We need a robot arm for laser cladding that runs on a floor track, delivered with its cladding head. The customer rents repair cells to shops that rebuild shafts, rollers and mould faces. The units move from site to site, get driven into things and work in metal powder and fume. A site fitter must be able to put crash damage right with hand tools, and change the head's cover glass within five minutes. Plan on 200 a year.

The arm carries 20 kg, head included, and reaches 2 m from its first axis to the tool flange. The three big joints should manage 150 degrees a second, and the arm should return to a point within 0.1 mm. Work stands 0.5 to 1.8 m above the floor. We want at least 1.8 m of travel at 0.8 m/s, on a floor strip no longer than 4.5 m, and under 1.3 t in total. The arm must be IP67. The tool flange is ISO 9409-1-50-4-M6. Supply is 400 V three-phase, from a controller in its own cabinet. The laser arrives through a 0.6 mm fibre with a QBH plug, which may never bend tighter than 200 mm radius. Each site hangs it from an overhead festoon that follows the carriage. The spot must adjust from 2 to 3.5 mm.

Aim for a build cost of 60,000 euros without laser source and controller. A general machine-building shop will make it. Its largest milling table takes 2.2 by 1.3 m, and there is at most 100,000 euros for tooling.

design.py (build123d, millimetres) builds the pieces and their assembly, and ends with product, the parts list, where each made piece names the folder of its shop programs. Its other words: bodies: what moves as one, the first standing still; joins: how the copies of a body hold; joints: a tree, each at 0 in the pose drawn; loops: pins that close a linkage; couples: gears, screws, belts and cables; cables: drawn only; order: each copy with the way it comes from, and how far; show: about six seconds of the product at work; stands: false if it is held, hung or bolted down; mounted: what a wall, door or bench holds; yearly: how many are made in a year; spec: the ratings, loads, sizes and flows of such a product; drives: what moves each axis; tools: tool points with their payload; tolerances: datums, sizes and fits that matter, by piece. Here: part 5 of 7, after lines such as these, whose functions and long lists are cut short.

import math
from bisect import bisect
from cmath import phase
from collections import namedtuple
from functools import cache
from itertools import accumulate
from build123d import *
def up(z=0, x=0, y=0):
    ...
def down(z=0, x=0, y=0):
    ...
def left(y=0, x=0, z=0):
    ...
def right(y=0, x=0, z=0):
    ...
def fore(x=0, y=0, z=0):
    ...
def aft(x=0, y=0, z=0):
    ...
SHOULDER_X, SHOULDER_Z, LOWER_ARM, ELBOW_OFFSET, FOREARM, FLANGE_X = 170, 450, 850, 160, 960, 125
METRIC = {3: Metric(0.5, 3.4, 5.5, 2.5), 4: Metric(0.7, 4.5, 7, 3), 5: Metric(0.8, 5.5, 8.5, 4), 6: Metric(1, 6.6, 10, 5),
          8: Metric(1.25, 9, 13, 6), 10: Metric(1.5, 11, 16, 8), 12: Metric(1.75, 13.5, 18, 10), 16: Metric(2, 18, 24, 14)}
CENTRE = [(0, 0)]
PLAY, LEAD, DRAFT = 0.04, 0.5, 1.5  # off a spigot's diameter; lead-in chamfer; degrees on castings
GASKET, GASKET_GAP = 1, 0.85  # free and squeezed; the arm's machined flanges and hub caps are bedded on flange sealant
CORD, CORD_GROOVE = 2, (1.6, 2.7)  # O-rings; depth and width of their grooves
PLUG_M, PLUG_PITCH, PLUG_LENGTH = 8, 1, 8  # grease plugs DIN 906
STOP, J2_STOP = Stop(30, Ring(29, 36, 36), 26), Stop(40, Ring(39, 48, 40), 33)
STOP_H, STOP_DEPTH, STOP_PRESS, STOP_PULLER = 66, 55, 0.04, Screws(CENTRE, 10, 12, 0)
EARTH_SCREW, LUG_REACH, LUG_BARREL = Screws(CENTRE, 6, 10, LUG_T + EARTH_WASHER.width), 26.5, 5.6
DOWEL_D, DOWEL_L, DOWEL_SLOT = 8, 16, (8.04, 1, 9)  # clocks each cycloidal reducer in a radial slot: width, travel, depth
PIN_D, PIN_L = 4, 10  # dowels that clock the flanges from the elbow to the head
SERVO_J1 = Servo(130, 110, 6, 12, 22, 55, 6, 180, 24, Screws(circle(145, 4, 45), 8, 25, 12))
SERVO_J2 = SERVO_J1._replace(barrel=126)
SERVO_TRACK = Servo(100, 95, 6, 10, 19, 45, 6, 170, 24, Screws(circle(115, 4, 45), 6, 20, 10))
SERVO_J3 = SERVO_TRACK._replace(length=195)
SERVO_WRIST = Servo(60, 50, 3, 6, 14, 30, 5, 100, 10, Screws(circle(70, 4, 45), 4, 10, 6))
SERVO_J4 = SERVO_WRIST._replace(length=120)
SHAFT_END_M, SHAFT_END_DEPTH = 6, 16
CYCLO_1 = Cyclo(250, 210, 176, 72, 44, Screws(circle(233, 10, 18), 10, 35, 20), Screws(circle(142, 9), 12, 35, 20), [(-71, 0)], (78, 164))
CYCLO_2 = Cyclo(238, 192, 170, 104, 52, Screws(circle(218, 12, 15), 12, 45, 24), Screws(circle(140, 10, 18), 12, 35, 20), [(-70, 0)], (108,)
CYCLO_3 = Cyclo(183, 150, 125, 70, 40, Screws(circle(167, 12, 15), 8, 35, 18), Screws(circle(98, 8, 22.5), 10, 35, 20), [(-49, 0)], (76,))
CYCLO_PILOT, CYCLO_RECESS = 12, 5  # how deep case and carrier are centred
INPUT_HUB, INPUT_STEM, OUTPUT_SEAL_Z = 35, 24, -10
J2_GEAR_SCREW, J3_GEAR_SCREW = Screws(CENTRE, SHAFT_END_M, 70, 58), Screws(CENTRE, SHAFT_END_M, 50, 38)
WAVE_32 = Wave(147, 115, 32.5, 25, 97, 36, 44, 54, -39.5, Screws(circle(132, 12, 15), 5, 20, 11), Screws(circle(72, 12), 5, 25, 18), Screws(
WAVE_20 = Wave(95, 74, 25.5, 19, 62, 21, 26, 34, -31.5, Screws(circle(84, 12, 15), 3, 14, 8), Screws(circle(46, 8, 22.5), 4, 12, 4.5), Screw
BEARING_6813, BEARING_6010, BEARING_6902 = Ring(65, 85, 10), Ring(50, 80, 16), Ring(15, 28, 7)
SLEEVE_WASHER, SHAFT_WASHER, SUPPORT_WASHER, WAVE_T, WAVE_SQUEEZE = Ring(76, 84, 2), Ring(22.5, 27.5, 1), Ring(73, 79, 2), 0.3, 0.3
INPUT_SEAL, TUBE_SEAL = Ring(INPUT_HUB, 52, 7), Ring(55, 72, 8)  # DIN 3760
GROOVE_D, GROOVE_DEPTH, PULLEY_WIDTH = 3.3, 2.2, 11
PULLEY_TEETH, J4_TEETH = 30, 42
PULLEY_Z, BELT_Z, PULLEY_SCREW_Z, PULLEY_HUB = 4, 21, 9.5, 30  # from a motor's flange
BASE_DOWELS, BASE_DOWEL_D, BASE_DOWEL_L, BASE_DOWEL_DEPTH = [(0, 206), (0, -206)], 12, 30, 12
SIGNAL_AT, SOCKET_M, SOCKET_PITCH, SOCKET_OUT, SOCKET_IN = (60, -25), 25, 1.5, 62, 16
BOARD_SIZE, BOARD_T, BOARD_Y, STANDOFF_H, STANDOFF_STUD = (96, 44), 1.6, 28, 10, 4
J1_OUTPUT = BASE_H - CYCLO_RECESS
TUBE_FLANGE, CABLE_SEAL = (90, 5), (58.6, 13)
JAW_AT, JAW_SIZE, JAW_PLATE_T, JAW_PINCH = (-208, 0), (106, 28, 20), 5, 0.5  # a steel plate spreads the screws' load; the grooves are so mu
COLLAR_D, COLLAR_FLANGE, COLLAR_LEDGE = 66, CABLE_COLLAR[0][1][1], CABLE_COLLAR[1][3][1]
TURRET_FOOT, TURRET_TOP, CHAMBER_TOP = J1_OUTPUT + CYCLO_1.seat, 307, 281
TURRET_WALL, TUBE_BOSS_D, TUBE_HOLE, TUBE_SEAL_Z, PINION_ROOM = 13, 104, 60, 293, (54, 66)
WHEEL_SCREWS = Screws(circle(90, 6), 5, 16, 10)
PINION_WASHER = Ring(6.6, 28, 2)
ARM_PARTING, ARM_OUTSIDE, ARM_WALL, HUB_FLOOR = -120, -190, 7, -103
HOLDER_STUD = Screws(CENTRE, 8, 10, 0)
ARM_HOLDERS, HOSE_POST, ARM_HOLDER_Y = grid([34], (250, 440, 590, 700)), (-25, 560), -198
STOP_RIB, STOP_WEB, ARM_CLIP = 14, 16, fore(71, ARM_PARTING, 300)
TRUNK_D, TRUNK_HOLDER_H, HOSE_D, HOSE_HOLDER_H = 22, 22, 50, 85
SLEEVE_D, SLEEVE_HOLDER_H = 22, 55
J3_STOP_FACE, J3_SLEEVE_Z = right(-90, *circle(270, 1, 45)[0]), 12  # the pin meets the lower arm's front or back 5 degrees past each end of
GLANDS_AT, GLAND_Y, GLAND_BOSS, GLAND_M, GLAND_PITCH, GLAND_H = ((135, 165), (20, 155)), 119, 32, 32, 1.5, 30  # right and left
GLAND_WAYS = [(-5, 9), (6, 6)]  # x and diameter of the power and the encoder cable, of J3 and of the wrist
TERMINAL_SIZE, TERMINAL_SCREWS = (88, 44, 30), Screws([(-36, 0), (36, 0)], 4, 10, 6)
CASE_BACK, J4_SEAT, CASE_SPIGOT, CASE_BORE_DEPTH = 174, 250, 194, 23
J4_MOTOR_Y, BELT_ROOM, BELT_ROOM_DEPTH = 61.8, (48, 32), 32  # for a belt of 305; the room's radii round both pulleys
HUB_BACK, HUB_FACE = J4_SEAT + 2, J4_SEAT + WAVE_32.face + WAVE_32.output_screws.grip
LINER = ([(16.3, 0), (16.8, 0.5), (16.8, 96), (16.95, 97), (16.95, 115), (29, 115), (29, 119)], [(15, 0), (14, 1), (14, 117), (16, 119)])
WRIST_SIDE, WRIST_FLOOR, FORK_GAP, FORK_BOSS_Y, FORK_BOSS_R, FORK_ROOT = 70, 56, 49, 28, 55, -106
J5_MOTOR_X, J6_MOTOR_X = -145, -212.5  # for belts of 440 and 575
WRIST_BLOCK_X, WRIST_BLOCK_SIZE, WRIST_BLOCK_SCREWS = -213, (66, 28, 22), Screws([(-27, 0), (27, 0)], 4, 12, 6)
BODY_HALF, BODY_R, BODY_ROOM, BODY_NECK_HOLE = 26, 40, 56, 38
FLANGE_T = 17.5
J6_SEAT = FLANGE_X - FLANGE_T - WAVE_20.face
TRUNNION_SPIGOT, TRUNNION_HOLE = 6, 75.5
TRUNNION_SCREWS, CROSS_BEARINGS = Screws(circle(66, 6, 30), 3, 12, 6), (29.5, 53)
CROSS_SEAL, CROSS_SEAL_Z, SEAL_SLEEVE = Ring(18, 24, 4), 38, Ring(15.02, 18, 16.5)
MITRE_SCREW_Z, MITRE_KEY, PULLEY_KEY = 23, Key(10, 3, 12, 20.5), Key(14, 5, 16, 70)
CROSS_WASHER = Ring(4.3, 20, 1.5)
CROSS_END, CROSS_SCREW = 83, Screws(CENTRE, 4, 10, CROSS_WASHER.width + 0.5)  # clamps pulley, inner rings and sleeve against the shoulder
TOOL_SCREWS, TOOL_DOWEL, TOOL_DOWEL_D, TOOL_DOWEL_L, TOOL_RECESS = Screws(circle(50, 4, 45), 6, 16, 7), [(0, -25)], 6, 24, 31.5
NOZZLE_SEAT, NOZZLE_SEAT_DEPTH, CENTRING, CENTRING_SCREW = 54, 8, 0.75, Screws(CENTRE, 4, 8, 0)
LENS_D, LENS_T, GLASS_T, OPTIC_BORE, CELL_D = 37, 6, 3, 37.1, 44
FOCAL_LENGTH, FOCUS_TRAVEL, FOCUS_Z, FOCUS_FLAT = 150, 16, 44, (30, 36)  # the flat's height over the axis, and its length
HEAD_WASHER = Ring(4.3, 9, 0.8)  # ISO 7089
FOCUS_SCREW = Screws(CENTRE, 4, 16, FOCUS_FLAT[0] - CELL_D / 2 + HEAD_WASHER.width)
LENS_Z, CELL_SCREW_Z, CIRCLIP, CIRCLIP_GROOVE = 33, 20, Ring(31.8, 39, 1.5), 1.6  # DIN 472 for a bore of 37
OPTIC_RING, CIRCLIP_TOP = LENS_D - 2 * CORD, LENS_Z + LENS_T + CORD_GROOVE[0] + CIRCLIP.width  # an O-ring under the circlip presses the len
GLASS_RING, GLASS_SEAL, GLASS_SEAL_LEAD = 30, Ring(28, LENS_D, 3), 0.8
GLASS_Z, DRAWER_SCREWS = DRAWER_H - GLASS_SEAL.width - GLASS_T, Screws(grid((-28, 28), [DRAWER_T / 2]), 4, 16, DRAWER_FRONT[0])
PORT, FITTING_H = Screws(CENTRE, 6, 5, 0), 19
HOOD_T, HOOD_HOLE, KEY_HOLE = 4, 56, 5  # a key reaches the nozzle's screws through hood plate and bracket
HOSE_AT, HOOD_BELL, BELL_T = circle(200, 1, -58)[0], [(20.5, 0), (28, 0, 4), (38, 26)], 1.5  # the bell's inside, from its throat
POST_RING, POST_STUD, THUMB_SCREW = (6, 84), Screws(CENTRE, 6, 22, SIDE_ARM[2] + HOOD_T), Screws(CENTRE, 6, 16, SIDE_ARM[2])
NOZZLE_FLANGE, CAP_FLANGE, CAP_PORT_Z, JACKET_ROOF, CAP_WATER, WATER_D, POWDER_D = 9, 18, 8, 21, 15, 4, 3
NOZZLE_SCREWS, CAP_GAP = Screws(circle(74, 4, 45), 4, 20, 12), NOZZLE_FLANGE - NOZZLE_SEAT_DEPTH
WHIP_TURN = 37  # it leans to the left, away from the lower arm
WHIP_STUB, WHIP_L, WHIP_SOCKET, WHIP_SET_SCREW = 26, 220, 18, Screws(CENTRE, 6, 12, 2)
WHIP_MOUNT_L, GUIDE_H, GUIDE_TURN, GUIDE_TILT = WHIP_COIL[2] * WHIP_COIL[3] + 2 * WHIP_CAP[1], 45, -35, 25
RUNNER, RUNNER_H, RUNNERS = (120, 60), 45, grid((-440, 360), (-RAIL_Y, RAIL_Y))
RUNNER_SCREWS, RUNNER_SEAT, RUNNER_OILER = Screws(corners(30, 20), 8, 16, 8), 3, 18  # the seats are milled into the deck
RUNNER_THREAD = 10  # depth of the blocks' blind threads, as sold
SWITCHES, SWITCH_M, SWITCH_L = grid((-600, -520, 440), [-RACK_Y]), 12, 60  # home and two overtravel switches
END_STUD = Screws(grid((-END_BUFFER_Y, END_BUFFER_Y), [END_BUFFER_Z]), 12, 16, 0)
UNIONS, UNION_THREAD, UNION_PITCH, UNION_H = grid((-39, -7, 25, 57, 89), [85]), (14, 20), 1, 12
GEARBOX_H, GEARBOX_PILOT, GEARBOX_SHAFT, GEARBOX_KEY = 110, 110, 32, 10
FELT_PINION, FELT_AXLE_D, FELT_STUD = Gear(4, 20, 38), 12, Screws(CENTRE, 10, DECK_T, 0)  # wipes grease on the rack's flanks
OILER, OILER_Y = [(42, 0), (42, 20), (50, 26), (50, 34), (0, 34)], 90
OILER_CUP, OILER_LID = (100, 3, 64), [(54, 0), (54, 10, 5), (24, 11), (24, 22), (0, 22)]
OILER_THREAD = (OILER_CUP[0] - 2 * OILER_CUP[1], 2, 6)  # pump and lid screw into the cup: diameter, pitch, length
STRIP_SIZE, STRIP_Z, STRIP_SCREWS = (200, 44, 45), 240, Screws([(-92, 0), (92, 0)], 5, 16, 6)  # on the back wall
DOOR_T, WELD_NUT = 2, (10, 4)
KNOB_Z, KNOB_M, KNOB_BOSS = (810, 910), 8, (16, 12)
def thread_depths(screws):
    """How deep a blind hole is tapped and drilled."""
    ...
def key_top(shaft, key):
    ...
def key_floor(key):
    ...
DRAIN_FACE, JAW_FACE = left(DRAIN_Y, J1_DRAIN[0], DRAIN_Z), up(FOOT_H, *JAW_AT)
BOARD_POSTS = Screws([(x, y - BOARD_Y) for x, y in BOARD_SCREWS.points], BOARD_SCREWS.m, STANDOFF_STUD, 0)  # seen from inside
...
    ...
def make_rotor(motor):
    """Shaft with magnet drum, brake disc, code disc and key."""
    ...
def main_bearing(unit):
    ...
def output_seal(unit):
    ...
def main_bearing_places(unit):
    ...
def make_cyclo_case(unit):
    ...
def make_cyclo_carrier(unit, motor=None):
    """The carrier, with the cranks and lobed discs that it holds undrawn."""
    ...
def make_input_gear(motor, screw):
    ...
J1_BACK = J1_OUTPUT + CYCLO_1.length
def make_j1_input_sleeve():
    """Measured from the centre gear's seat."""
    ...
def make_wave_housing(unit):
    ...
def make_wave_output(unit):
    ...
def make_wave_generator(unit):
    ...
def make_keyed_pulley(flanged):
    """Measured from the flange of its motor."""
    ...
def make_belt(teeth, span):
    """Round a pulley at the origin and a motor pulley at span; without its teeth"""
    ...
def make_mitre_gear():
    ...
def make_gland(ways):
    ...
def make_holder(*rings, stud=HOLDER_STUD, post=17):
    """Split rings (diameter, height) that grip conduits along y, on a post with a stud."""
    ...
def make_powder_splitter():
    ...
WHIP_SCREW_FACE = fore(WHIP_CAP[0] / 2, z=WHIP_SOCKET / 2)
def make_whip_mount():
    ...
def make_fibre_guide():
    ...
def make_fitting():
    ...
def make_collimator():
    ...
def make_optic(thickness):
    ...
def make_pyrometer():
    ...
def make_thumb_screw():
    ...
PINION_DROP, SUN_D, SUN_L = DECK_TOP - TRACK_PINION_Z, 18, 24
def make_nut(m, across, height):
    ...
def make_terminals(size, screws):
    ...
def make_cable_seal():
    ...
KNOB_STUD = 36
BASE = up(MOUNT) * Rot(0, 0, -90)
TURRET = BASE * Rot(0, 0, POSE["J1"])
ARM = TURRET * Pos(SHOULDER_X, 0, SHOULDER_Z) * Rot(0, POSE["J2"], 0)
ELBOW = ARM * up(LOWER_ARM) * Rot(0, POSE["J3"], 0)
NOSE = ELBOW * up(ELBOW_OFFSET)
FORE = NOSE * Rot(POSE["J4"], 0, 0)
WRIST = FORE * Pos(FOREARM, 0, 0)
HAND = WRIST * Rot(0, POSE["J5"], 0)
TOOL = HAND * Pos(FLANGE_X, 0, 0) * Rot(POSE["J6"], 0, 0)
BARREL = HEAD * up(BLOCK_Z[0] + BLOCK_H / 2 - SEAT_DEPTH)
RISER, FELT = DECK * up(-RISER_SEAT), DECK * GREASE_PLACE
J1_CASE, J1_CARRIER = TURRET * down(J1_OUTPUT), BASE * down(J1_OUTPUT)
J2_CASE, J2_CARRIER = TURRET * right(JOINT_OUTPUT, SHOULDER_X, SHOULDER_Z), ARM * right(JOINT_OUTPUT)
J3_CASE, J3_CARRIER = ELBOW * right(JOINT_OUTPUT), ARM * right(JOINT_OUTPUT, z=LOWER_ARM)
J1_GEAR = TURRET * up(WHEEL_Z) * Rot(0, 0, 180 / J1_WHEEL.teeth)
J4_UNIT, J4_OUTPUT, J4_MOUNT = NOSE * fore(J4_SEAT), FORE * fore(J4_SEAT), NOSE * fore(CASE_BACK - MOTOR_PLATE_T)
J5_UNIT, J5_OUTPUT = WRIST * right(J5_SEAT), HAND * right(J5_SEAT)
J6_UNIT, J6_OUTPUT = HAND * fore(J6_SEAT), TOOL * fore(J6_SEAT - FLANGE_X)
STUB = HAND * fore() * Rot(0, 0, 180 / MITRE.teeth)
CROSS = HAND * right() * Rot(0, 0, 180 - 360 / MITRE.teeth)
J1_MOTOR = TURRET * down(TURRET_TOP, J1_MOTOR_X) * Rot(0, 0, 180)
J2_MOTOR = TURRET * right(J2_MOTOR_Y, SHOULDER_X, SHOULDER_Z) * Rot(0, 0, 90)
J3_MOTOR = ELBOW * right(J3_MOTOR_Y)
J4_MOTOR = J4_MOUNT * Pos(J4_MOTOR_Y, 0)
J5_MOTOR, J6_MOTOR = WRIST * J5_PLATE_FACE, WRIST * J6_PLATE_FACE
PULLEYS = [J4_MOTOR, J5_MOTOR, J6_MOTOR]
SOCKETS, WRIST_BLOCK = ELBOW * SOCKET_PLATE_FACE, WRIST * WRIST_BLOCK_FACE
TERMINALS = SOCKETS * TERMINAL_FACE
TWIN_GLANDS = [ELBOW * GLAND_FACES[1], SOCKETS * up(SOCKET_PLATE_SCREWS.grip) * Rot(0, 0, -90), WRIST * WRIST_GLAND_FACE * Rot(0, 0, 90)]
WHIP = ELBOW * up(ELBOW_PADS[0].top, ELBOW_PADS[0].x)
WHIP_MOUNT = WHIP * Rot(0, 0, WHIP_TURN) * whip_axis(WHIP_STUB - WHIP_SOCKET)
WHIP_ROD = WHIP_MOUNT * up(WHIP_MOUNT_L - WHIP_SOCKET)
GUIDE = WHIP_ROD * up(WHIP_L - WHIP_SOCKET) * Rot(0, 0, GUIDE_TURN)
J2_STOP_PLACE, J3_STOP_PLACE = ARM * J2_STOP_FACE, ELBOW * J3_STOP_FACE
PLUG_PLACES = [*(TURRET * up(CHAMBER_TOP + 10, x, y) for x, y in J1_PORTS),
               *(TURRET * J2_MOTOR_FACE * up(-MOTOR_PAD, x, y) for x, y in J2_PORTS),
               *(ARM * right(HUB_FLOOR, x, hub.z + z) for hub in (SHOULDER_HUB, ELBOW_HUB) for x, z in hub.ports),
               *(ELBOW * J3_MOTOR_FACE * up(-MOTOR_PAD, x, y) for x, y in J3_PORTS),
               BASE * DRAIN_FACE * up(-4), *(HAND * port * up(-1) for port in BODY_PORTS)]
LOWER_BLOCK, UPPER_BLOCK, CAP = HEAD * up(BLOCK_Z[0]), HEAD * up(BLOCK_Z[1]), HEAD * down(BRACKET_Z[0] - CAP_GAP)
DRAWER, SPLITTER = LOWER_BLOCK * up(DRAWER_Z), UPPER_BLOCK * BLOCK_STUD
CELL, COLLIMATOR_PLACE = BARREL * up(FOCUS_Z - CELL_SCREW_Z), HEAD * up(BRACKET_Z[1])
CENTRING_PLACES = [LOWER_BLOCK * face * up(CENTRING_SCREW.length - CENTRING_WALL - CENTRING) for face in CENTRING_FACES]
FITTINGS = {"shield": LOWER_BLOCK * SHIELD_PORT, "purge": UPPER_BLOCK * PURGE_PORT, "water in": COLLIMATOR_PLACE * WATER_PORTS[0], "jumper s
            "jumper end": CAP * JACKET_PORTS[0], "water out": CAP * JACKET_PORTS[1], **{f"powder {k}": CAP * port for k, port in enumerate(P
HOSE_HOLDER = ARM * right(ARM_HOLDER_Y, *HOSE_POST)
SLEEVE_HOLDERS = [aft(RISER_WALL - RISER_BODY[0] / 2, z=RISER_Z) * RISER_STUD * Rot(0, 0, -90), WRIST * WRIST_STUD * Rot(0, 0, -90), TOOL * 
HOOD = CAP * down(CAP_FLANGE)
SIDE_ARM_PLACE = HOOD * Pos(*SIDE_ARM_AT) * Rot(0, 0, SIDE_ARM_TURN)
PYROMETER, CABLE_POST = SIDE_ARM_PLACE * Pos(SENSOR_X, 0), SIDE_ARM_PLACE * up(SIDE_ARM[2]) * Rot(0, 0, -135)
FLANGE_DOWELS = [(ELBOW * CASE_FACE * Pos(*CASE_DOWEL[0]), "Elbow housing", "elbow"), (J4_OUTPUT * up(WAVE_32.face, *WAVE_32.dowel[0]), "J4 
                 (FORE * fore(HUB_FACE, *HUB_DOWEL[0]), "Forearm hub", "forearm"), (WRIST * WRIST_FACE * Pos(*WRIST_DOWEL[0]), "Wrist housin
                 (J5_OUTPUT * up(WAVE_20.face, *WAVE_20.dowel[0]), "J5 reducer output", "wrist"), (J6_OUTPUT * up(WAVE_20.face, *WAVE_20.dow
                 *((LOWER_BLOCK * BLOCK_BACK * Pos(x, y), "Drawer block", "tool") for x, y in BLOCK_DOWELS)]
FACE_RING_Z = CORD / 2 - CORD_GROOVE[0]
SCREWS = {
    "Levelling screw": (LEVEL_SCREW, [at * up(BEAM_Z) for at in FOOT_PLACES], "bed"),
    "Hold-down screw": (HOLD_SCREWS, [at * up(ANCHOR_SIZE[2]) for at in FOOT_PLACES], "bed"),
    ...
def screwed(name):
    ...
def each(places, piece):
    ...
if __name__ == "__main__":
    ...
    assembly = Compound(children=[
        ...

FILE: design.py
        BASE * JAW_FACE * up(2 * JAW_SIZE[1]) * make_jaw_plate(),  # Jaw plate-1
        BASE * up(J1_OUTPUT - TUBE_FLANGE[1]) * make_cable_tube(),  # Cable tube-1
        BASE * up(J1_OUTPUT - TUBE_FLANGE[1]) * make_cable_bush(),  # Cable bush-1
        TURRET * up(COLLAR_Z) * make_cable_collar(),  # Cable collar-1
        TURRET * up(COLLAR_Z + COLLAR_LEDGE) * make_cable_seal(),  # Cable seal-1
        J3_STOP_PLACE * make_stop_pin(),  # Stop pin-1
        J3_STOP_PLACE * up(J3_SLEEVE_Z) * make_ring(STOP.sleeve),  # Stop buffer-1
        J2_STOP_PLACE * make_j2_stop_pin(),  # J2 stop pin-1
        J2_STOP_PLACE * down(STOP_H - 2) * make_ring(J2_STOP.sleeve),  # J2 stop buffer-1
        *each([at * up(-DOWEL_L / 2, *unit.dowel[0]) for at, unit in ((J1_CARRIER, CYCLO_1), (J2_CARRIER, CYCLO_2), (J3_CARRIER, CYCLO_3))], make_dowel(DOWEL_D, DOWEL_L)),  # Carrier dowel
        J1_CASE * make_cyclo_case(CYCLO_1),  # J1 reducer case-1
        J1_CARRIER * make_cyclo_carrier(CYCLO_1),  # J1 reducer carrier-1
        *each([J1_CASE * at for at in main_bearing_places(CYCLO_1)], make_ring(main_bearing(CYCLO_1))),  # J1 main bearing
        J1_CASE * up(OUTPUT_SEAL_Z) * make_ring(output_seal(CYCLO_1)),  # J1 output seal-1
        J1_CASE * up(-CYCLO_1.seat - CYCLO_PILOT / 2) * make_o_ring(groove_floor(CYCLO_1.pilot)),  # J1 O-ring-1
        J1_CARRIER * up(FACE_RING_Z) * make_o_ring(CYCLO_1.face_rings[0]),  # J1 face O-ring-1
        J1_CARRIER * up(FACE_RING_Z) * make_o_ring(CYCLO_1.face_rings[1]),  # Base O-ring-1
        J1_GEAR * make_j1_input_sleeve(),  # J1 reducer input-1
        J1_GEAR * make_centre_gear(),  # Centre gear-1
        *each([BASE * down(J1_BACK), TURRET * up(CHAMBER_TOP)], make_bearing_ring(BEARING_6813, True)),  # Sleeve bearing outer ring
        *each([BASE * down(J1_BACK), TURRET * up(CHAMBER_TOP)], make_bearing_ring(BEARING_6813, False)),  # Sleeve bearing inner ring
        TURRET * up(CHAMBER_TOP + BEARING_6813.width) * make_wave_washer(SLEEVE_WASHER),  # Sleeve wave washer-1
        TURRET * make_turret(),  # Turret-1
        TURRET * up(TUBE_SEAL_Z) * make_lip_seal(TUBE_SEAL),  # Tube seal-1
        *each(PLUG_PLACES, make_grease_plug()),  # Grease plug
        J1_MOTOR * make_stator(SERVO_J1),  # J1 stator-1
        J1_MOTOR * make_rotor(SERVO_J1),  # J1 rotor-1
        J1_MOTOR * make_brake(SERVO_J1),  # J1 brake-1
        J1_MOTOR * make_encoder(SERVO_J1),  # J1 encoder-1
        J1_MOTOR * up(SERVO_J1.pilot_h / 2) * make_o_ring(groove_floor(SERVO_J1.pilot)),  # J1 motor O-ring-1
        J1_MOTOR * down(SERVO_J1.shaft_l) * make_j1_pinion(),  # J1 pinion-1
        J1_MOTOR * up(SERVO_J1.shaft_l) * make_ring(PINION_WASHER),  # J1 pinion washer-1
        J2_CASE * make_cyclo_case(CYCLO_2),  # J2 reducer case-1
        J2_CARRIER * make_cyclo_carrier(CYCLO_2, SERVO_J2),  # J2 reducer carrier-1
        *each([J2_CASE * at for at in main_bearing_places(CYCLO_2)], make_ring(main_bearing(CYCLO_2))),  # J2 main bearing
        J2_CASE * up(OUTPUT_SEAL_Z) * make_ring(output_seal(CYCLO_2)),  # J2 output seal-1
        J2_CASE * up(-CYCLO_2.seat - CYCLO_PILOT / 2) * make_o_ring(groove_floor(CYCLO_2.pilot)),  # J2 O-ring-1
        J2_CARRIER * up(FACE_RING_Z) * make_o_ring(CYCLO_2.face_rings[0]),  # J2 face O-ring-1
        J2_MOTOR * make_input_gear(SERVO_J2, J2_GEAR_SCREW),  # J2 reducer input-1
        J2_MOTOR * make_stator(SERVO_J2),  # J2 stator-1
        J2_MOTOR * make_rotor(SERVO_J2),  # J2 rotor-1
        J2_MOTOR * make_brake(SERVO_J2),  # J2 brake-1
        J2_MOTOR * make_encoder(SERVO_J2),  # J2 encoder-1
        *each([at * down(motor.pilot_h + 1 + INPUT_SEAL.width) for at, motor in ((J2_MOTOR, SERVO_J2), (J3_MOTOR, SERVO_J3))], make_lip_seal(INPUT_SEAL)),  # Input seal
        ARM * make_lower_arm(),  # Lower arm-1
        ARM * right(ARM_OUTSIDE) * make_shoulder_cap(),  # Shoulder cap-1
        ARM * right(ARM_OUTSIDE, z=LOWER_ARM) * make_elbow_cap(),  # Elbow cap-1
        *each([ARM * right(ARM_HOLDER_Y, *ARM_HOLDERS[-1]), ARM * ARM_CLIP * up(LEAD) * Rot(0, 0, 180)], make_holder((TRUNK_D, TRUNK_HOLDER_H))),  # Harness holder
        *each([ARM * right(ARM_HOLDER_Y, x, z) for x, z in ARM_HOLDERS[:-1]], make_holder((TRUNK_D, TRUNK_HOLDER_H), (SLEEVE_D, SLEEVE_HOLDER_H))),  # Twin holder
        *each(SLEEVE_HOLDERS, make_holder((SLEEVE_D, SLEEVE_HOLDER_H))),  # Sleeve holder
        HOSE_HOLDER * make_holder((HOSE_D, HOSE_HOLDER_H)),  # Hose holder-1
        J3_CASE * make_cyclo_case(CYCLO_3),  # J3 reducer case-1
        J3_CARRIER * make_cyclo_carrier(CYCLO_3, SERVO_J3),  # J3 reducer carrier-1
        *each([J3_CASE * at for at in main_bearing_places(CYCLO_3)], make_ring(main_bearing(CYCLO_3))),  # J3 main bearing
        J3_CASE * up(OUTPUT_SEAL_Z) * make_ring(output_seal(CYCLO_3)),  # J3 output seal-1
        J3_CASE * up(-CYCLO_3.seat - CYCLO_PILOT / 2) * make_o_ring(groove_floor(CYCLO_3.pilot)),  # J3 O-ring-1
        J3_CARRIER * up(FACE_RING_Z) * make_o_ring(CYCLO_3.face_rings[0]),  # J3 face O-ring-1
        J3_MOTOR * make_input_gear(SERVO_J3, J3_GEAR_SCREW),  # J3 reducer input-1
        J3_MOTOR * make_stator(SERVO_J3),  # J3 stator-1
        J3_MOTOR * make_rotor(SERVO_J3),  # J3 rotor-1
        J3_MOTOR * make_brake(SERVO_J3),  # J3 brake-1
        J3_MOTOR * make_encoder(SERVO_J3),  # J3 encoder-1
        ELBOW * make_elbow_housing(),  # Elbow housing-1
        ELBOW * GLAND_FACES[0] * make_gland([(0, TRUNK_D)]),  # Cable gland-1
        *each(TWIN_GLANDS, make_gland(GLAND_WAYS)),  # Twin cable gland
        ELBOW * COVER_FACE * make_rear_gasket(),  # Rear gasket-1
        ELBOW * COVER_FACE * up(GASKET_GAP) * make_rear_cover(),  # Rear cover-1
        WHIP * Rot(0, 0, WHIP_TURN) * make_whip_stub(),  # Whip stub-1
        WHIP_MOUNT * make_whip_mount(),  # Whip mount-1
        WHIP_ROD * make_fibre_whip(),  # Fibre whip-1
        GUIDE * make_fibre_guide(),  # Fibre guide-1
        WHIP * make_whip_foot(),  # Whip foot-1
        NOSE * fore(CASE_BACK) * make_gear_case(),  # Gear case-1
        J4_MOUNT * make_j4_motor_plate(),  # J4 motor plate-1
        SOCKETS * make_socket_plate(),  # Socket plate-1
        TERMINALS * make_terminals(TERMINAL_SIZE, TERMINAL_SCREWS),  # Connector block-1
        J4_MOTOR * make_stator(SERVO_J4),  # J4 stator-1
        J4_MOTOR * make_rotor(SERVO_J4),  # J4 rotor-1
        J4_MOTOR * make_brake(SERVO_J4),  # J4 brake-1
        J4_MOTOR * make_encoder(SERVO_J4),  # J4 encoder-1
        J4_UNIT * make_wave_housing(WAVE_32),  # J4 reducer housing-1
        J4_OUTPUT * make_wave_output(WAVE_32),  # J4 reducer output-1
        J4_UNIT * make_wave_generator(WAVE_32),  # J4 wave generator-1
        J4_MOUNT * up(BELT_Z - PULLEY_WIDTH / 2) * make_j4_pulley(),  # J4 pulley-1
        J4_MOUNT * up(BELT_Z) * make_belt(J4_TEETH, J4_MOTOR_Y),  # J4 belt-1
        *each(PULLEYS, make_keyed_pulley(True)),  # Flanged pulley
        *each([*(at * aft(-SERVO_WRIST.shaft / 2 - SET_L, z=PULLEY_SCREW_Z) for at in PULLEYS),
               *(at * fore(key_top(*MITRE_KEY[:2]) + SET_L, z=MITRE_SCREW_Z) for at in (CROSS, STUB))], make_set_screw()),  # Set screw
        FORE * fore(HUB_BACK) * make_forearm_hub(),  # Forearm hub-1
        FORE * fore(HUB_FACE - LINER[0][-2][1]) * make_cable_liner(),  # Cable liner-1
        FORE * fore(HUB_FACE) * make_forearm_tube(),  # Forearm tube-1
        WRIST * make_wrist_housing(),  # Wrist housing-1
        WRIST_BLOCK * make_terminals(WRIST_BLOCK_SIZE, WRIST_BLOCK_SCREWS),  # Wrist connector-1
        *each([WRIST * side * up(WRIST_SIDE) for side in (left(), right())], make_wrist_gasket()),  # Wrist gasket
        *each([WRIST * side * up(WRIST_SIDE + GASKET_GAP) for side in (left(), right())], make_wrist_cover()),  # Wrist cover
        *each([J5_MOTOR, J6_MOTOR], make_wrist_motor_plate()),  # Wrist motor plate
        J5_MOTOR * make_stator(SERVO_WRIST),  # J5 stator-1
        J5_MOTOR * make_rotor(SERVO_WRIST),  # J5 rotor-1
        J5_MOTOR * make_brake(SERVO_WRIST),  # J5 brake-1
        J5_MOTOR * make_encoder(SERVO_WRIST),  # J5 encoder-1
        J5_UNIT * make_wave_housing(WAVE_20),  # J5 reducer housing-1
        J5_OUTPUT * make_wave_output(WAVE_20),  # J5 reducer output-1
        J5_UNIT * make_wave_generator(WAVE_20),  # J5 wave generator-1
        WRIST * right(WRIST_FLOOR + BELT_Z + PULLEY_WIDTH / 2) * make_j5_pulley(),  # J5 pulley-1
        WRIST * left(WRIST_FLOOR + BELT_Z) * Rot(0, 0, 180) * make_belt(PULLEY_TEETH, -J5_MOTOR_X),  # J5 belt-1
        HAND * make_wrist_body(),  # Wrist body-1
        HAND * right(TRUNNION_SPIGOT - BODY_HALF) * make_trunnion(),  # Trunnion-1
        WRIST * left(SUPPORT_WASHER.width - WRIST_FLOOR) * make_bearing_ring(BEARING_6010, True),  # Support bearing outer ring-1
        WRIST * left(SUPPORT_WASHER.width - WRIST_FLOOR) * make_bearing_ring(BEARING_6010, False),  # Support bearing inner ring-1
        WRIST * left(-WRIST_FLOOR) * make_wave_washer(SUPPORT_WASHER),  # Support wave washer-1
        WRIST * right(-WRIST_FLOOR) * make_bearing_retainer(),  # Bearing retainer-1
        J6_MOTOR * make_stator(SERVO_WRIST),  # J6 stator-1
        J6_MOTOR * make_rotor(SERVO_WRIST),  # J6 rotor-1
        J6_MOTOR * make_brake(SERVO_WRIST),  # J6 brake-1
        J6_MOTOR * make_encoder(SERVO_WRIST),  # J6 encoder-1
        WRIST * right(-WRIST_FLOOR - BELT_Z) * Rot(0, 0, 180) * make_belt(PULLEY_TEETH, -J6_MOTOR_X),  # J6 belt-1
        CROSS * make_cross_shaft(),  # Cross shaft-1
        CROSS * up(WRIST_FLOOR) * make_keyed_pulley(False),  # Plain pulley-1
        CROSS * key_floor(PULLEY_KEY) * make_key(PULLEY_KEY),  # Pulley key-1
        *each([at * key_floor(MITRE_KEY) for at in (CROSS, STUB)], make_key(MITRE_KEY)),  # Mitre key
        CROSS * down(CROSS_END + CROSS_SCREW.grip) * make_ring(CROSS_WASHER),  # Cross shaft washer-1
        CROSS * down(CROSS_BEARINGS[1]) * make_ring(SEAL_SLEEVE),  # Seal sleeve-1
        CROSS * up(CROSS_SEAL_Z) * make_lip_seal(CROSS_SEAL),  # Cross shaft seal-1
        CROSS * down(CROSS_BEARINGS[1]) * make_wave_washer(SHAFT_WASHER),  # Shaft wave washer-1
        CROSS * up(BODY_HALF - CORD_GROOVE[1] / 2) * make_o_ring(BODY_ROOM),  # Trunnion O-ring-1
        J6_UNIT * up(-CORD_GROOVE[1] / 2) * make_o_ring(WAVE_20.body),  # J6 O-ring-1
        *each([CROSS * up(z) for z in CROSS_BEARINGS], make_bearing_ring(BEARING_6902, True)),  # Shaft bearing outer ring
        *each([CROSS * up(z) for z in CROSS_BEARINGS], make_bearing_ring(BEARING_6902, False)),  # Shaft bearing inner ring
        *each([CROSS, STUB], make_mitre_gear()),  # Mitre gear
        STUB * make_j6_stub(),  # J6 stub-1
        J6_UNIT * make_wave_housing(WAVE_20),  # J6 reducer housing-1
        J6_OUTPUT * make_wave_output(WAVE_20),  # J6 reducer output-1
        STUB * up(J6_SEAT) * make_wave_generator(WAVE_20),  # J6 wave generator-1
        TOOL * fore(-FLANGE_T) * make_tool_flange(),  # Tool flange-1
        TOOL * fore(-FLANGE_T, *TOOL_DOWEL[0]) * make_dowel(TOOL_DOWEL_D, TOOL_DOWEL_L),  # Tool dowel-1
        *each([at * up(-PIN_L / 2) for at, _, _ in FLANGE_DOWELS], make_dowel(PIN_D, PIN_L)),  # Flange dowel
        TOOL * fore() * make_head_bracket(),  # Head bracket-1
        UPPER_BLOCK * make_head_block(),  # Head block-1
        LOWER_BLOCK * make_drawer_block(),  # Drawer block-1
        DRAWER * make_glass_drawer(),  # Glass drawer-1
        BARREL * make_lens_barrel(),  # Lens barrel-1
        DRAWER * up(GLASS_Z) * make_optic(GLASS_T),  # Cover glass-1
        DRAWER * up(GLASS_Z - CORD_GROOVE[0] / 2) * make_o_ring(GLASS_RING),  # Glass O-ring-1
        DRAWER * up(GLASS_Z + GLASS_T) * make_glass_seal(),  # Glass seal-1
        CELL * make_lens_cell(),  # Lens cell-1
        CELL * up(LENS_Z) * make_optic(LENS_T),  # Focusing lens-1
        CELL * up(LENS_Z + LENS_T + CORD_GROOVE[0] / 2) * make_o_ring(OPTIC_RING),  # Optic O-ring-1
        CELL * down(CIRCLIP_TOP) * make_circlip(),  # Lens circlip-1
        *each([BARREL * FOCUS_FACE, *(CAP * CAP_HEADS * Pos(x, y) for x, y in NOZZLE_SCREWS.points)], make_ring(HEAD_WASHER)),  # Head washer
        *each(CENTRING_PLACES, make_set_screw(CENTRING_SCREW.length)),  # Centring screw
        COLLIMATOR_PLACE * make_collimator(),  # Collimator-1
        HOOD * up(-HOOD_T) * make_hood_plate(),  # Hood plate-1
        HOOD * down(-HOOD_T - BELL_T, *HOSE_AT) * make_fume_hood(),  # Fume hood-1
        SIDE_ARM_PLACE * make_side_arm(),  # Side arm-1
        CABLE_POST * make_holder(POST_RING, stud=POST_STUD, post=10),  # Cable post-1
        CABLE_POST * down(-POST_STUD.grip) * make_nut(POST_STUD.m, 10, 5.2),  # Post nut-1
        PYROMETER * up(THUMB_SCREW.grip) * make_thumb_screw(),  # Thumb screw-1
        HOOD * Pos(*HOSE_AT) * make_hose_spigot(),  # Hose spigot-1
        CAP * up(-NOZZLE_FLANGE) * make_nozzle(),  # Nozzle-1
        CAP * make_nozzle_cap(),  # Nozzle cap-1
        CAP * make_cooling_jacket(),  # Cooling jacket-1
        SPLITTER * make_powder_splitter(),  # Powder splitter-1
        *each(FITTINGS.values(), make_fitting()),  # Hose fitting
        FELT * make_fitting(),  # Grease fitting-1
        PYROMETER * make_pyrometer(),  # Pyrometer-1
        *screwed("Levelling screw"),  # Levelling screw
        *screwed("Hold-down screw"),  # Hold-down screw
        *screwed("Rail screw"),  # Rail screw
        *screwed("Rack screw"),  # Rack screw
        *screwed("Cam screw"),  # Cam screw
        *screwed("Chain anchor screw"),  # Chain anchor screw
        *screwed("Supply connector screw"),  # Supply connector screw
        *screwed("Bed earth screw"),  # Bed earth screw
        *screwed("Earth screw"),  # Earth screw
        *screwed("Enclosure earth screw"),  # Enclosure earth screw
        *screwed("Angle screw"),  # Angle screw
        *screwed("Runner screw"),  # Runner screw
        *screwed("Gearbox screw"),  # Gearbox screw
        *screwed("Track motor screw"),  # Track motor screw
        *screwed("Track pinion screw"),  # Track pinion screw
        *screwed("Tow arm screw"),  # Tow arm screw
        *screwed("Chain tow screw"),  # Chain tow screw
        *screwed("Riser screw"),  # Riser screw
        *screwed("Enclosure screw"),  # Enclosure screw
        *screwed("Terminal strip screw"),  # Terminal strip screw
        *screwed("Mast screw"),  # Mast screw
        *screwed("Feeder screw"),  # Feeder screw
        *screwed("Base screw"),  # Base screw
        *screwed("Lid screw"),  # Lid screw
        *screwed("Connector plate screw"),  # Connector plate screw
        *screwed("Board screw"),  # Board screw
        *screwed("J1 output screw"),  # J1 output screw
        *screwed("J1 case screw"),  # J1 case screw
        *screwed("J1 motor screw"),  # J1 motor screw
        *screwed("J1 pinion screw"),  # J1 pinion screw
        *screwed("Centre gear screw"),  # Centre gear screw
        *screwed("J2 case screw"),  # J2 case screw
        *screwed("J2 motor screw"),  # J2 motor screw
        *screwed("J2 gear screw"),  # J2 gear screw
        *screwed("J2 output screw"),  # J2 output screw
        *screwed("J3 output screw"),  # J3 output screw
        *screwed("Shoulder cap screw"),  # Shoulder cap screw
        *screwed("Elbow cap screw"),  # Elbow cap screw
        *screwed("J3 case screw"),  # J3 case screw
        *screwed("J3 motor screw"),  # J3 motor screw
        *screwed("J3 gear screw"),  # J3 gear screw
        *screwed("Rear cover screw"),  # Rear cover screw
        *screwed("Whip screw"),  # Whip screw
        *screwed("Gear case screw"),  # Gear case screw
        *screwed("J4 case screw"),  # J4 case screw
        *screwed("J4 plate screw"),  # J4 plate screw
        *screwed("J4 motor screw"),  # J4 motor screw
        *screwed("Connector block screw"),  # Connector block screw
        *screwed("J4 pulley screw"),  # J4 pulley screw
        *screwed("J4 output screw"),  # J4 output screw
        *screwed("Liner screw"),  # Liner screw
        *screwed("Forearm screw"),  # Forearm screw
        *screwed("Wrist screw"),  # Wrist screw
        *screwed("J5 case screw"),  # J5 case screw
        *screwed("J5 motor screw"),  # J5 motor screw
        *screwed("J6 motor screw"),  # J6 motor screw
        *screwed("J5 plate screw"),  # J5 plate screw
        *screwed("J6 plate screw"),  # J6 plate screw
        *screwed("Retainer screw"),  # Retainer screw
        *screwed("Left cover screw"),  # Left cover screw
        *screwed("Right cover screw"),  # Right cover screw
        *screwed("J5 pulley screw"),  # J5 pulley screw
        *screwed("J5 output screw"),  # J5 output screw
        *screwed("Trunnion screw"),  # Trunnion screw
        *screwed("J6 case screw"),  # J6 case screw
        *screwed("Stub screw"),  # Stub screw
        *screwed("J6 output screw"),  # J6 output screw
        *screwed("Bracket screw"),  # Bracket screw
        *screwed("Head screw"),  # Head screw
        *screwed("Collimator screw"),  # Collimator screw
        *screwed("Nozzle screw"),  # Nozzle screw
        *screwed("Barrel screw"),  # Barrel screw
        *screwed("Drawer screw"),  # Drawer screw
        *screwed("Hood screw"),  # Hood screw
        *screwed("Bed joint screw"),  # Bed joint screw
        *screwed("Jack block screw"),  # Jack block screw
        *screwed("Jack screw"),  # Jack screw
        *screwed("Door screw"),  # Door screw
        *screwed("Hatch screw"),  # Hatch screw
        *screwed("Power connector screw"),  # Power connector screw
        *screwed("Cross shaft screw"),  # Cross shaft screw
        *screwed("Whip clamp screw"),  # Whip clamp screw
        *screwed("Jaw screw"),  # Jaw screw
        *screwed("Socket plate screw"),  # Socket plate screw
        *screwed("Wrist connector screw"),  # Wrist connector screw
        *screwed("Focus screw"),  # Focus screw
    ])


# ---- The product
ORANGE, DARK, PALE, YELLOW, GREY, LEDGE = "#e5541c paint", "#2e3a40 paint", "#c9c9b8 paint", "#e6c937 paint", "#9a9c94 paint", "#3c4c55 paint"
STEEL, SHEET, ALLOY, SHEET_ALLOY, CAST_ALLOY, GEAR_STEEL = "mild steel S235", "steel DC01", "aluminium 6061-T6", "aluminium 5052-H32", "aluminium A356", "case-hardening steel 16MnCr5"


def made(material, finish, *names):
    return {name: {"folder": name.lower().replace(" ", "_"), "material": material, "finish": finish} for name in names}


def bought(what, material, finish, grams=None, threads=()):
    return {"bought": what, "material": material, "finish": finish, **({"grams": grams} if grams else {}), **({"threads": list(threads)} if threads else {})}


def thread(at, d, pitch, length, male=False):
    return {"male": male, "d": d, "pitch": pitch, "from": point(at), "to": point(at, 0, 0, -length)}


def threads(at, screws, depth=None):
    return [thread(at * Pos(x, y), screws.m, METRIC[screws.m].pitch, depth or thread_depths(screws)[0]) for x, y in screws.points]


def stud(screws):
    return [thread(up(), screws.m, METRIC[screws.m].pitch, screws.length, True)]


def point(at, x=0, y=0, z=0):
    return list((at * Pos(x, y, z)).position)


def way(at, x=0, y=0, z=1):
    return list(((at * Pos(x, y, z)).position - at.position).normalized())


def copies(name, *numbers):
    """Copies 1 to n, or a to b; all of them for a set of screws."""
    numbers = numbers or (len(SCREWS[name][0].points) * len(SCREWS[name][1]),)
    return [f"{name}-{k}" for k in range(numbers[0] if len(numbers) > 1 else 1, numbers[-1] + 1)]


def servo(axis, motor, watts, rpm, grams, finish):
    what = f"AC servo motor {watts} W, {watts * 30 / math.pi / rpm[0]:.2f} N m at {rpm[0]} rpm, {rpm[1]} rpm at most, flange {motor.square}, with 24 V brake and absolute encoder"
    end = [thread(up(motor.shaft_l), SHAFT_END_M, METRIC[SHAFT_END_M].pitch, SHAFT_END_DEPTH)] * (motor.square > SERVO_J4.square)
    return {f"{axis} stator": bought(what, "steel", finish, round(0.58 * grams)), f"{axis} rotor": bought(what, "steel", "bright steel", round(0.22 * grams), end),
            f"{axis} brake": bought(what, "steel", finish, round(0.16 * grams)), f"{axis} encoder": bought(what, "aluminium", finish, round(0.04 * grams))}

def cycloidal(axis, unit, what, grams, input_grams, input_threads=()):
    return {f"{axis} reducer case": bought(what, "alloy steel", ORANGE, round(0.3 * grams)),
            f"{axis} reducer carrier": bought(what, "alloy steel", "grey steel", round(0.64 * grams), threads(up(), unit.output_screws)),
            f"{axis} main bearing": bought(what, "bearing steel", "bright steel", round(0.03 * grams)),
            f"{axis} reducer input": bought(what, "alloy steel", "bright steel", input_grams, input_threads),
            f"{axis} output seal": bought(what, "rubber NBR", "black rubber"),
            f"{axis} O-ring": o_ring(groove_floor(unit.pilot)), f"{axis} face O-ring": o_ring(unit.face_rings[0])}


def strain_wave(axis, unit, what, grams):
    return {f"{axis} reducer housing": bought(what, "alloy steel", "blackened steel", round(0.7 * grams)),
            f"{axis} reducer output": bought(what, "bearing steel", "bright steel", round(0.21 * grams), threads(up(unit.face), unit.output_screws)),
            f"{axis} wave generator": bought(what, "alloy steel", "bright steel", round(0.09 * grams), threads(down(unit.end_z), unit.input_screws))}


def o_ring(inside):
    return {"bought": f"ORING {inside:g}x{CORD}"}


def ball_bearing(name, what, grams):
    return {f"{name} bearing {ring} ring": bought(what, "bearing steel", "bright steel", round(share * grams)) for ring, share in (("outer", 0.36), ("inner", 0.64))}


FAST = (3000, 5000)  # rated and top speed
RAILS = "profile rail 30, 3760 long, with two long runner blocks with wipers and oil reservoirs, 47.3 kN"
FELT_UNIT = "felt lubricating pinion, module 4, 20 teeth, on a hollow axle M10"
GEARBOX_UNIT = "planetary gearbox 115, 25 to 1, 200 N m"
CHAIN = "energy chain, pitch 100, 200 x 70, bend radius 160"
FEEDER_UNIT = "disc powder feeder 24 V 30 W with clear hopper"
OILER_UNIT = "lubricator with a grease pump of 70 bar, 24 V 10 W, and a clear screw-on reservoir of 400 cm3"
SOCKET_THREAD = [thread(up(), SOCKET_M, SOCKET_PITCH, SOCKET_IN, True)]
PANEL_THREAD = [thread(up(), 22, 1.5, 24, True)]
PIECES = {
    **made(STEEL, DARK, "Anchor plate", "Foot lug", "Bed beam", "Cross tie", "End plate", "Rail pad", "Outrigger", "Deck", "Tow arm",
           "Riser foot", "Riser front", "Riser side", "Riser gusset", "Riser top", "Joint plate", "Buffer striker"),
    **made(SHEET, DARK, "Chain trough"),
    **made(SHEET, PALE, "Drive box wrap", "Drive box top", "Junction box wrap", "Junction box top", "Enclosure angle", "Junction box floor", "Junction box door", "Drive box hatch"),
    **made(STEEL, GREY, "Mast foot", "Mast tube", "Knob boss", "Mast slider", "Feeder shelf", "Whip foot", "Pendant post"),
    **made(SHEET, GREY, "Pendant tray"),
    **made("structural steel S355", GREY, "Fibre whip", "Whip stub"),
    **made("structural steel S355", "zinc steel", "Stop pin"),
    **made(STEEL, ORANGE, "Box lid", "Connector plate", "Shoulder cap", "Elbow cap"),
    **made(STEEL, "zinc steel", "Switch cam", "J4 motor plate", "Wrist motor plate", "Bearing retainer", "Foot shim", "Jack block", "Cable collar"),
    **made("aluminium 3003-H14", YELLOW, "Fume hood"), **made(ALLOY, DARK, "Hose spigot"),
    **made("cast iron", ORANGE, "Base"),
    **made("ductile iron", ORANGE, "Turret", "Lower arm"),
    **made(CAST_ALLOY, ORANGE, "Elbow housing"), **made(SHEET_ALLOY, ORANGE, "Rear cover"), **made(CAST_ALLOY, ORANGE, "Forearm tube", "Wrist housing", "Wrist cover", "Wrist body"),
    **made(ALLOY, ORANGE, "Gear case", "Forearm hub"),
    **made(ALLOY, "anodised aluminium", "J4 pulley", "J5 pulley", "Glass drawer"),
    **made(ALLOY, "#1c2740 paint", "Head bracket", "Head block", "Drawer block"),
    **made(ALLOY, "#3b322e paint", "Lens barrel"),
    **made(GEAR_STEEL, "blackened steel", "Centre gear", "J1 pinion", "Track pinion"),
    **made("steel C45", "bright steel", "Cable tube", "Trunnion"),
    **made("alloy steel 42CrMo4", "blackened steel", "Cross shaft", "J6 stub", "Tool flange"),
    **made("acetal (POM)", "white plastic", "Cable liner", "Cable bush"),
    **made("copper", "copper", "Nozzle", "Nozzle cap", "Cooling jacket"),
    **made("rubber NBR", "black rubber", "Lid gasket", "Plate gasket", "Rear gasket", "Wrist gasket", "Door gasket"),
    **made("FR4", "green plastic", "Battery board"),
    **made(STEEL, DARK, "Bulkhead"), **made("acetal (POM)", "white plastic", "Harness jaw"), **made(STEEL, "zinc steel", "Jaw plate"),
    **made("structural steel S355", "zinc steel", "J2 stop pin"), **made(ALLOY, "anodised aluminium", "Lens cell"), **made(ALLOY, "aluminium", "Socket plate"),
    **made(SHEET_ALLOY, DARK, "Hood plate", "Side arm"), **made(SHEET, LEDGE, "Rail cover"), **made(STEEL, DARK, "Cover boss"),
    **servo("Track", SERVO_TRACK, 1000, FAST, 5500, "black paint"), **servo("J1", SERVO_J1, 2250, FAST, 8500, ORANGE), **servo("J2", SERVO_J2, 3000, FAST, 10000, ORANGE),
    **servo("J3", SERVO_J3, 1500, FAST, 6200, ORANGE), **servo("J4", SERVO_J4, 400, FAST, 1700, "black paint"),
    **servo("J5", SERVO_WRIST, 200, FAST, 1200, "black paint"), **servo("J6", SERVO_WRIST, 200, FAST, 1200, "black paint"),
    **cycloidal("J1", CYCLO_1, "hollow cycloidal reducer 100C, 36.75 to 1, 980 N m", 16000, 700, threads(up(), WHEEL_SCREWS, 7)),
    **cycloidal("J2", CYCLO_2, "cycloidal reducer 160N, 156 to 1, 1600 N m", 22000, 450),
    **cycloidal("J3", CYCLO_3, "cycloidal reducer 60N, 121 to 1, 600 N m", 8700, 350),
    **strain_wave("J4", WAVE_32, "hollow strain wave reducer with crossed roller bearing, size 32, 50 to 1, 76 N m", 4360),
    **strain_wave("J5", WAVE_20, "hollow strain wave reducer with crossed roller bearing, size 20, 100 to 1, 40 N m", 1330),
    **strain_wave("J6", WAVE_20, "hollow strain wave reducer with crossed roller bearing, size 20, 50 to 1, 25 N m", 1330),
    **ball_bearing("Sleeve", "ball bearing 6813, 65 x 85 x 10", 126), **ball_bearing("Support", "sealed ball bearing 6010, 50 x 80 x 16", 260),
    **ball_bearing("Shaft", "sealed ball bearing 6902, 15 x 28 x 7", 16),
    "Rail": bought(RAILS, "bearing steel", "ground steel", 15400),
    "Runner block": bought(RAILS, "bearing steel", "ground steel", 1160, threads(up(RUNNER_H), RUNNER_SCREWS, RUNNER_THREAD)),
    "Rack": bought("hardened gear rack, module 4, 39 x 39, 3003 long", "steel", "blackened steel", 27800),
    "End buffer": bought("cellular elastomer buffer 80 x 80, 300 J, with M12 stud", "rubber", "black rubber", 400, stud(END_STUD)),
    "Stop buffer": bought("polyurethane sleeve 29 x 36 x 36, 90 Shore A", "TPU", "black rubber"),
    "J2 stop buffer": bought("polyurethane sleeve 39 x 48 x 40, 95 Shore A", "TPU", "black rubber"),
    "Felt pinion": bought(FELT_UNIT, "felt", "grey felt", 70),
    "Felt pinion axle": bought(FELT_UNIT, "steel", "zinc steel", 60, [*stud(FELT_STUD), *threads(up(), PORT)]),
    "Weld nut": bought("weld nut DIN 929 M5", STEEL, PALE, 1, threads(up(WELD_NUT[1]), STRIP_SCREWS._replace(points=CENTRE), WELD_NUT[1])),
    "Whip mount": bought("coil mount 38 x 130 with two sockets of 12", "spring steel", "zinc steel", 480, [t for end in (up(), down(WHIP_MOUNT_L)) for t in threads(end * WHIP_SCREW_FACE, WHIP_SET_SCREW, 10)]),
    "Fibre guide": bought("spiral fibre guide 44 x 560 with a socket for a rod of 12", "spring steel", "#c98f2c paint", 480, threads(WHIP_SCREW_FACE, WHIP_SET_SCREW, 10)),
    "Powder splitter": bought("powder splitter, one tube of 6 to four of 4, with M8 stud", "aluminium", "blackened steel", 55, stud(HOLDER_STUD)),
    **{f"{name} wave washer": {**bought(f"wave washer {ring.bore:g} x {ring.od:g} x {WAVE_T}", "spring steel", "blackened steel"), "flexible": True} for name, ring in (("Sleeve", SLEEVE_WASHER), ("Shaft", SHAFT_WASHER), ("Support", SUPPORT_WASHER))},
    **{f"{name} key": bought(f"parallel key DIN 6885 A {key.width} x {key.width} x {key.length}", "steel C45", "bright steel") for name, key in (("Mitre", MITRE_KEY), ("Pulley", PULLEY_KEY))},
    "Cross shaft washer": bought("shaft end washer 4.3 x 20 x 1.5", "steel", "zinc steel"),
    "Seal sleeve": bought("hardened and ground sleeve IR 15 x 18 x 16.5", "steel", "bright steel"),
    "Cross shaft seal": bought("shaft seal 18 x 24 x 4", "rubber NBR", "black rubber", 2),
    "Trunnion O-ring": o_ring(BODY_ROOM), "J6 O-ring": o_ring(WAVE_20.body),
    "Plain pulley": bought("timing pulley HTD 5M, 30 teeth, without flanges, keyed bore 14", "aluminium", "aluminium", 60),
    **{name: bought(CHAIN, "PA6-GF30", "black plastic", 260) for name in ("Chain fixed end", "Chain link", "Chain moving end")},
    "Cable clamp": bought(CHAIN, "PA6-GF30", "black plastic", 60),
    "Cable tie": bought("low-profile nylon tie, 7.6 wide", "PA6", "black plastic", 4),
    "Earth terminal": bought("bare crimp lug M6 for 6 mm2", "copper", "tin", 2), "Earth nut": {"bought": f"ISO4032 M{EARTH_SCREW.m}"},
    "Earth washer": bought("toothed lock washer DIN 6798 A for M6", "spring steel", "zinc steel"),
    "Track gearbox case": bought(GEARBOX_UNIT, "steel", "black paint", 4600, threads(up(GEARBOX_H), SERVO_TRACK.screws)),
    "Track gearbox output": bought(GEARBOX_UNIT, "steel", "bright steel", 2100, [thread(down(0.5 - PINION_DROP), 10, 1.5, 23.5)]),
    "Track gearbox input": bought(GEARBOX_UNIT, "steel", "bright steel", 350),
    "Track pinion washer": bought("shaft end washer 11 x 44 x 4", "steel", "zinc steel"),
    "J1 pinion washer": bought("shaft end washer 6.6 x 28 x 2", "steel", "zinc steel"),
    "Limit switch": bought("inductive proximity switch M12, 24 V", "brass", "nickel", 30, [thread(up(SWITCH_L), SWITCH_M, 1, SWITCH_L, True)]),
    "Cable seal": bought("split rubber grommet with five ways and a locating nose, for a hole of 56", "rubber", "black rubber"),
    **{f"{box} box grommet": bought("split rubber cable entry plate with strain relief, for a hole of 70", "rubber", "black rubber") for box in ("Drive", "Junction")},
    "Main switch": bought("rotary switch 24 V 10 A for a hole of 22.5", "PA6", "black plastic", 70, PANEL_THREAD),
    "Pilot lamp": bought("pilot lamp 24 V 0.5 W for a hole of 22.5", "PC", "grey plastic", 20, PANEL_THREAD),
    "Lubricator": bought(OILER_UNIT, "PA6-GF30", "black plastic", 650, [*PANEL_THREAD, thread(down(OILER[-1][1]), *OILER_THREAD, True)]),
    "Lubricator cup": bought(OILER_UNIT, "PC", "clear", 70, [thread(end, *OILER_THREAD) for end in (down(), up(OILER_CUP[2]))]),
    "Lubricator lid": bought(OILER_UNIT, "PC", "white plastic", 60, [thread(up(), *OILER_THREAD, True)]),
    "Grease fitting": bought("cutting-ring fitting M6 for tube of 6, straight, 100 bar", "steel", "zinc steel", 14, stud(PORT)),
    "Panel nut": bought("panel nut M22 x 1.5", "brass", "nickel", 10, [thread(up(5), 22, 1.5, 5)]),
    "Terminal strip": bought("two-tier terminal strip, 48 ways, with earth terminals, screen clamps and a 4 A fuse for 24 V", "PA6", "grey plastic", 300),
    "Connector block": bought("block of keyed harness sockets, 48 ways, 500 V 16 A", "PA6", "grey plastic", 70),
    "Wrist connector": bought("block of six keyed, latching sockets: 12 ways of 500 V 5 A, and 12 screened ways for encoders", "PA6", "grey plastic", 30),
    "Teach pendant": bought("teach pendant 24 V with stop button and enabling switch", "ABS", "#2b3338 plastic", 1400),
    "Star knob": bought("star knob 63 with M8 x 36 stud", "steel", "grey plastic", 70, [thread(up(KNOB_STUD), KNOB_M, METRIC[KNOB_M].pitch, KNOB_STUD, True)]),
    "Feeder drive": bought(FEEDER_UNIT, "aluminium", "aluminium", 3200), "Feeder hopper": bought(FEEDER_UNIT, "acrylic", "clear", 190), "Feeder lid": bought(FEEDER_UNIT, "aluminium", "grey steel", 280),
    **{f"{name} dowel": {"bought": f"ISO2338 {d}x{length}"} for name, d, length in (("Base", BASE_DOWEL_D, BASE_DOWEL_L), ("Bed", BASE_DOWEL_D, BASE_DOWEL_L), ("Carrier", DOWEL_D, DOWEL_L),
                                                                                    ("Tool", TOOL_DOWEL_D, TOOL_DOWEL_L), ("Flange", PIN_D, PIN_L))},
    "Hose coupling": bought("hose elbow with two spigots of 45 and an M8 stud", "aluminium", "aluminium", 250, stud(HOLDER_STUD)),
    "Harness holder": bought("conduit holder 22 on an M8 post", "steel", "black plastic", 45, stud(HOLDER_STUD)),
    "Hose holder": bought("conduit holder 50 on an M8 post", "steel", "black plastic", 160, stud(HOLDER_STUD)),
    "Twin holder": bought("holder for two conduits of 22 on an M8 post", "steel", "black plastic", 70, stud(HOLDER_STUD)),
    "Sleeve holder": bought("conduit holder 22 on a long M8 post", "steel", "black plastic", 70, stud(HOLDER_STUD)),
    "Hose cuff": bought("end cuff of the extraction hose, bore 45", "rubber", "#3a4246 plastic"),
    "Hose clip": bought("worm-drive hose clip DIN 3017, 40 to 60", "stainless steel 304", "bright steel", 20),
    "Power connector": bought("keyed modular connector 16 B with its plug, 9 contacts of 690 V 40 A and 32 of 500 V 10 A", "aluminium", "#1f2a3c paint", 650),
    "Connector gasket": bought("flange gasket for a bulkhead housing 16 B", "rubber NBR", "black rubber"),
    "Supply connector": bought("keyed feed-through connector 16 B with its plug, 9 contacts of 690 V 40 A and 32 of 500 V 10 A", "aluminium", "grey paint", 800),
    "Track power connector": bought("keyed circular feed-through connector M25 with its plug, screened, 6 contacts of 630 V 28 A", "zinc", "nickel", 240, SOCKET_THREAD),
    "Signal connector": bought("codable circular feed-through connector M25 with its plug, screened, 26 signal contacts, 60 V 7 A", "zinc", "nickel", 240, SOCKET_THREAD),
    "Bulkhead union": bought("push-in bulkhead union M14 x 1 for tube of 6, 10 bar", "brass", "nickel", 30, [thread(up(), UNION_THREAD[0], UNION_PITCH, UNION_THREAD[1], True)]),
    "Base connector": bought("keyed circular connector M25 with its plug, 26 signal contacts, 60 V 7 A", "zinc", "#1f2a3c paint", 220, SOCKET_THREAD),
    "Standoff": bought("hexagon standoff M3 x 10, male and female", "brass", "brass", 2, [*stud(BOARD_POSTS), thread(up(STANDOFF_H), 3, 0.5, 6)]),
    **{name: bought(f"cable gland M32 x 1.5 for {what}", "PA6", "black plastic", 35, [thread(up(), GLAND_M, GLAND_PITCH, 12, True)]) for name, what in (("Cable gland", "one cable"), ("Twin cable gland", "two cables, with a split insert"))},
    "Tube seal": bought("shaft seal 55 x 72 x 8", "rubber NBR", "black rubber", 22), "Input seal": bought("shaft seal 35 x 52 x 7", "rubber NBR", "black rubber", 12),
    "Grease plug": bought("screw plug DIN 906 M8 x 1", "steel", "zinc steel", 2, [thread(up(), PLUG_M, PLUG_PITCH, PLUG_LENGTH, True)]),
    **{f"{axis} belt": bought(f"timing belt HTD 5M, 9 wide, {length} long", "rubber", "black rubber") for axis, length in (("J4", 305), ("J5", 440), ("J6", 575))},
    "Flanged pulley": bought("timing pulley HTD 5M, 30 teeth, keyed bore 14", "aluminium", "aluminium", 65, [thread(aft(-PULLEY_HUB / 2, z=PULLEY_SCREW_Z), SET_M, METRIC[SET_M].pitch, 8)]),
    "Mitre gear": bought("hardened mitre gear, module 1.5, 20 teeth, keyed bore 10", "alloy steel", "blackened steel", 42, [thread(fore(10, z=MITRE_SCREW_Z), SET_M, METRIC[SET_M].pitch, 3.6)]),
    "J1 motor O-ring": o_ring(groove_floor(SERVO_J1.pilot)), "Base O-ring": o_ring(CYCLO_1.face_rings[1]), "Optic O-ring": o_ring(OPTIC_RING), "Glass O-ring": o_ring(GLASS_RING),
    "Set screw": {"bought": f"ISO4026 M{SET_M}x{SET_L}"}, "Centring screw": {"bought": f"ISO4026 M{CENTRING_SCREW.m}x{CENTRING_SCREW.length}"},
    "Head washer": {"bought": f"ISO7089 M{FOCUS_SCREW.m}"},
    "Lens circlip": {**bought("bore circlip DIN 472 37 x 1.5, groove 39 x 1.6", "spring steel", "blackened steel"), "flexible": True},
    "Glass seal": bought("cover glass seal ring 28 x 37 x 3, chamfered", "PTFE", "white plastic"),
    "Cover glass": bought("fused silica cover glass 37 x 3", "glass", "clear"), "Focusing lens": bought(f"fused silica lens 37, focal length {FOCAL_LENGTH}", "glass", "clear"),
    "Collimator": bought("fibre collimator, focal length 100, with a water-cooled QBH socket", "stainless steel 316", "grey steel", 650, [t for port in WATER_PORTS for t in threads(port, PORT)]),
    "Hose fitting": bought("push-in fitting M6 for tube of 4 or 6, straight, 10 bar", "brass", "nickel", 11, stud(PORT)),
    "Pyrometer": bought("pyrometer 24 V, 18 across, in a saddle with an M6 thread", "steel", "blackened steel", 90, threads(up(), THUMB_SCREW)),
    "Thumb screw": bought("knurled thumb screw DIN 464 M6 x 16", "steel", "blackened steel", 28, stud(THUMB_SCREW)),
    "Cable post": bought("cable holder 6 on a long M6 post", "steel", "black plastic", 65, stud(POST_STUD)), "Post nut": {"bought": f"ISO4032 M{POST_STUD.m}"},
    **{name: {"bought": f"ISO4762 M{screws.m}x{screws.length}"} for name, (screws, _, _) in SCREWS.items()},
}


def ones(*names):
    return [f"{name}-1" for name in names]
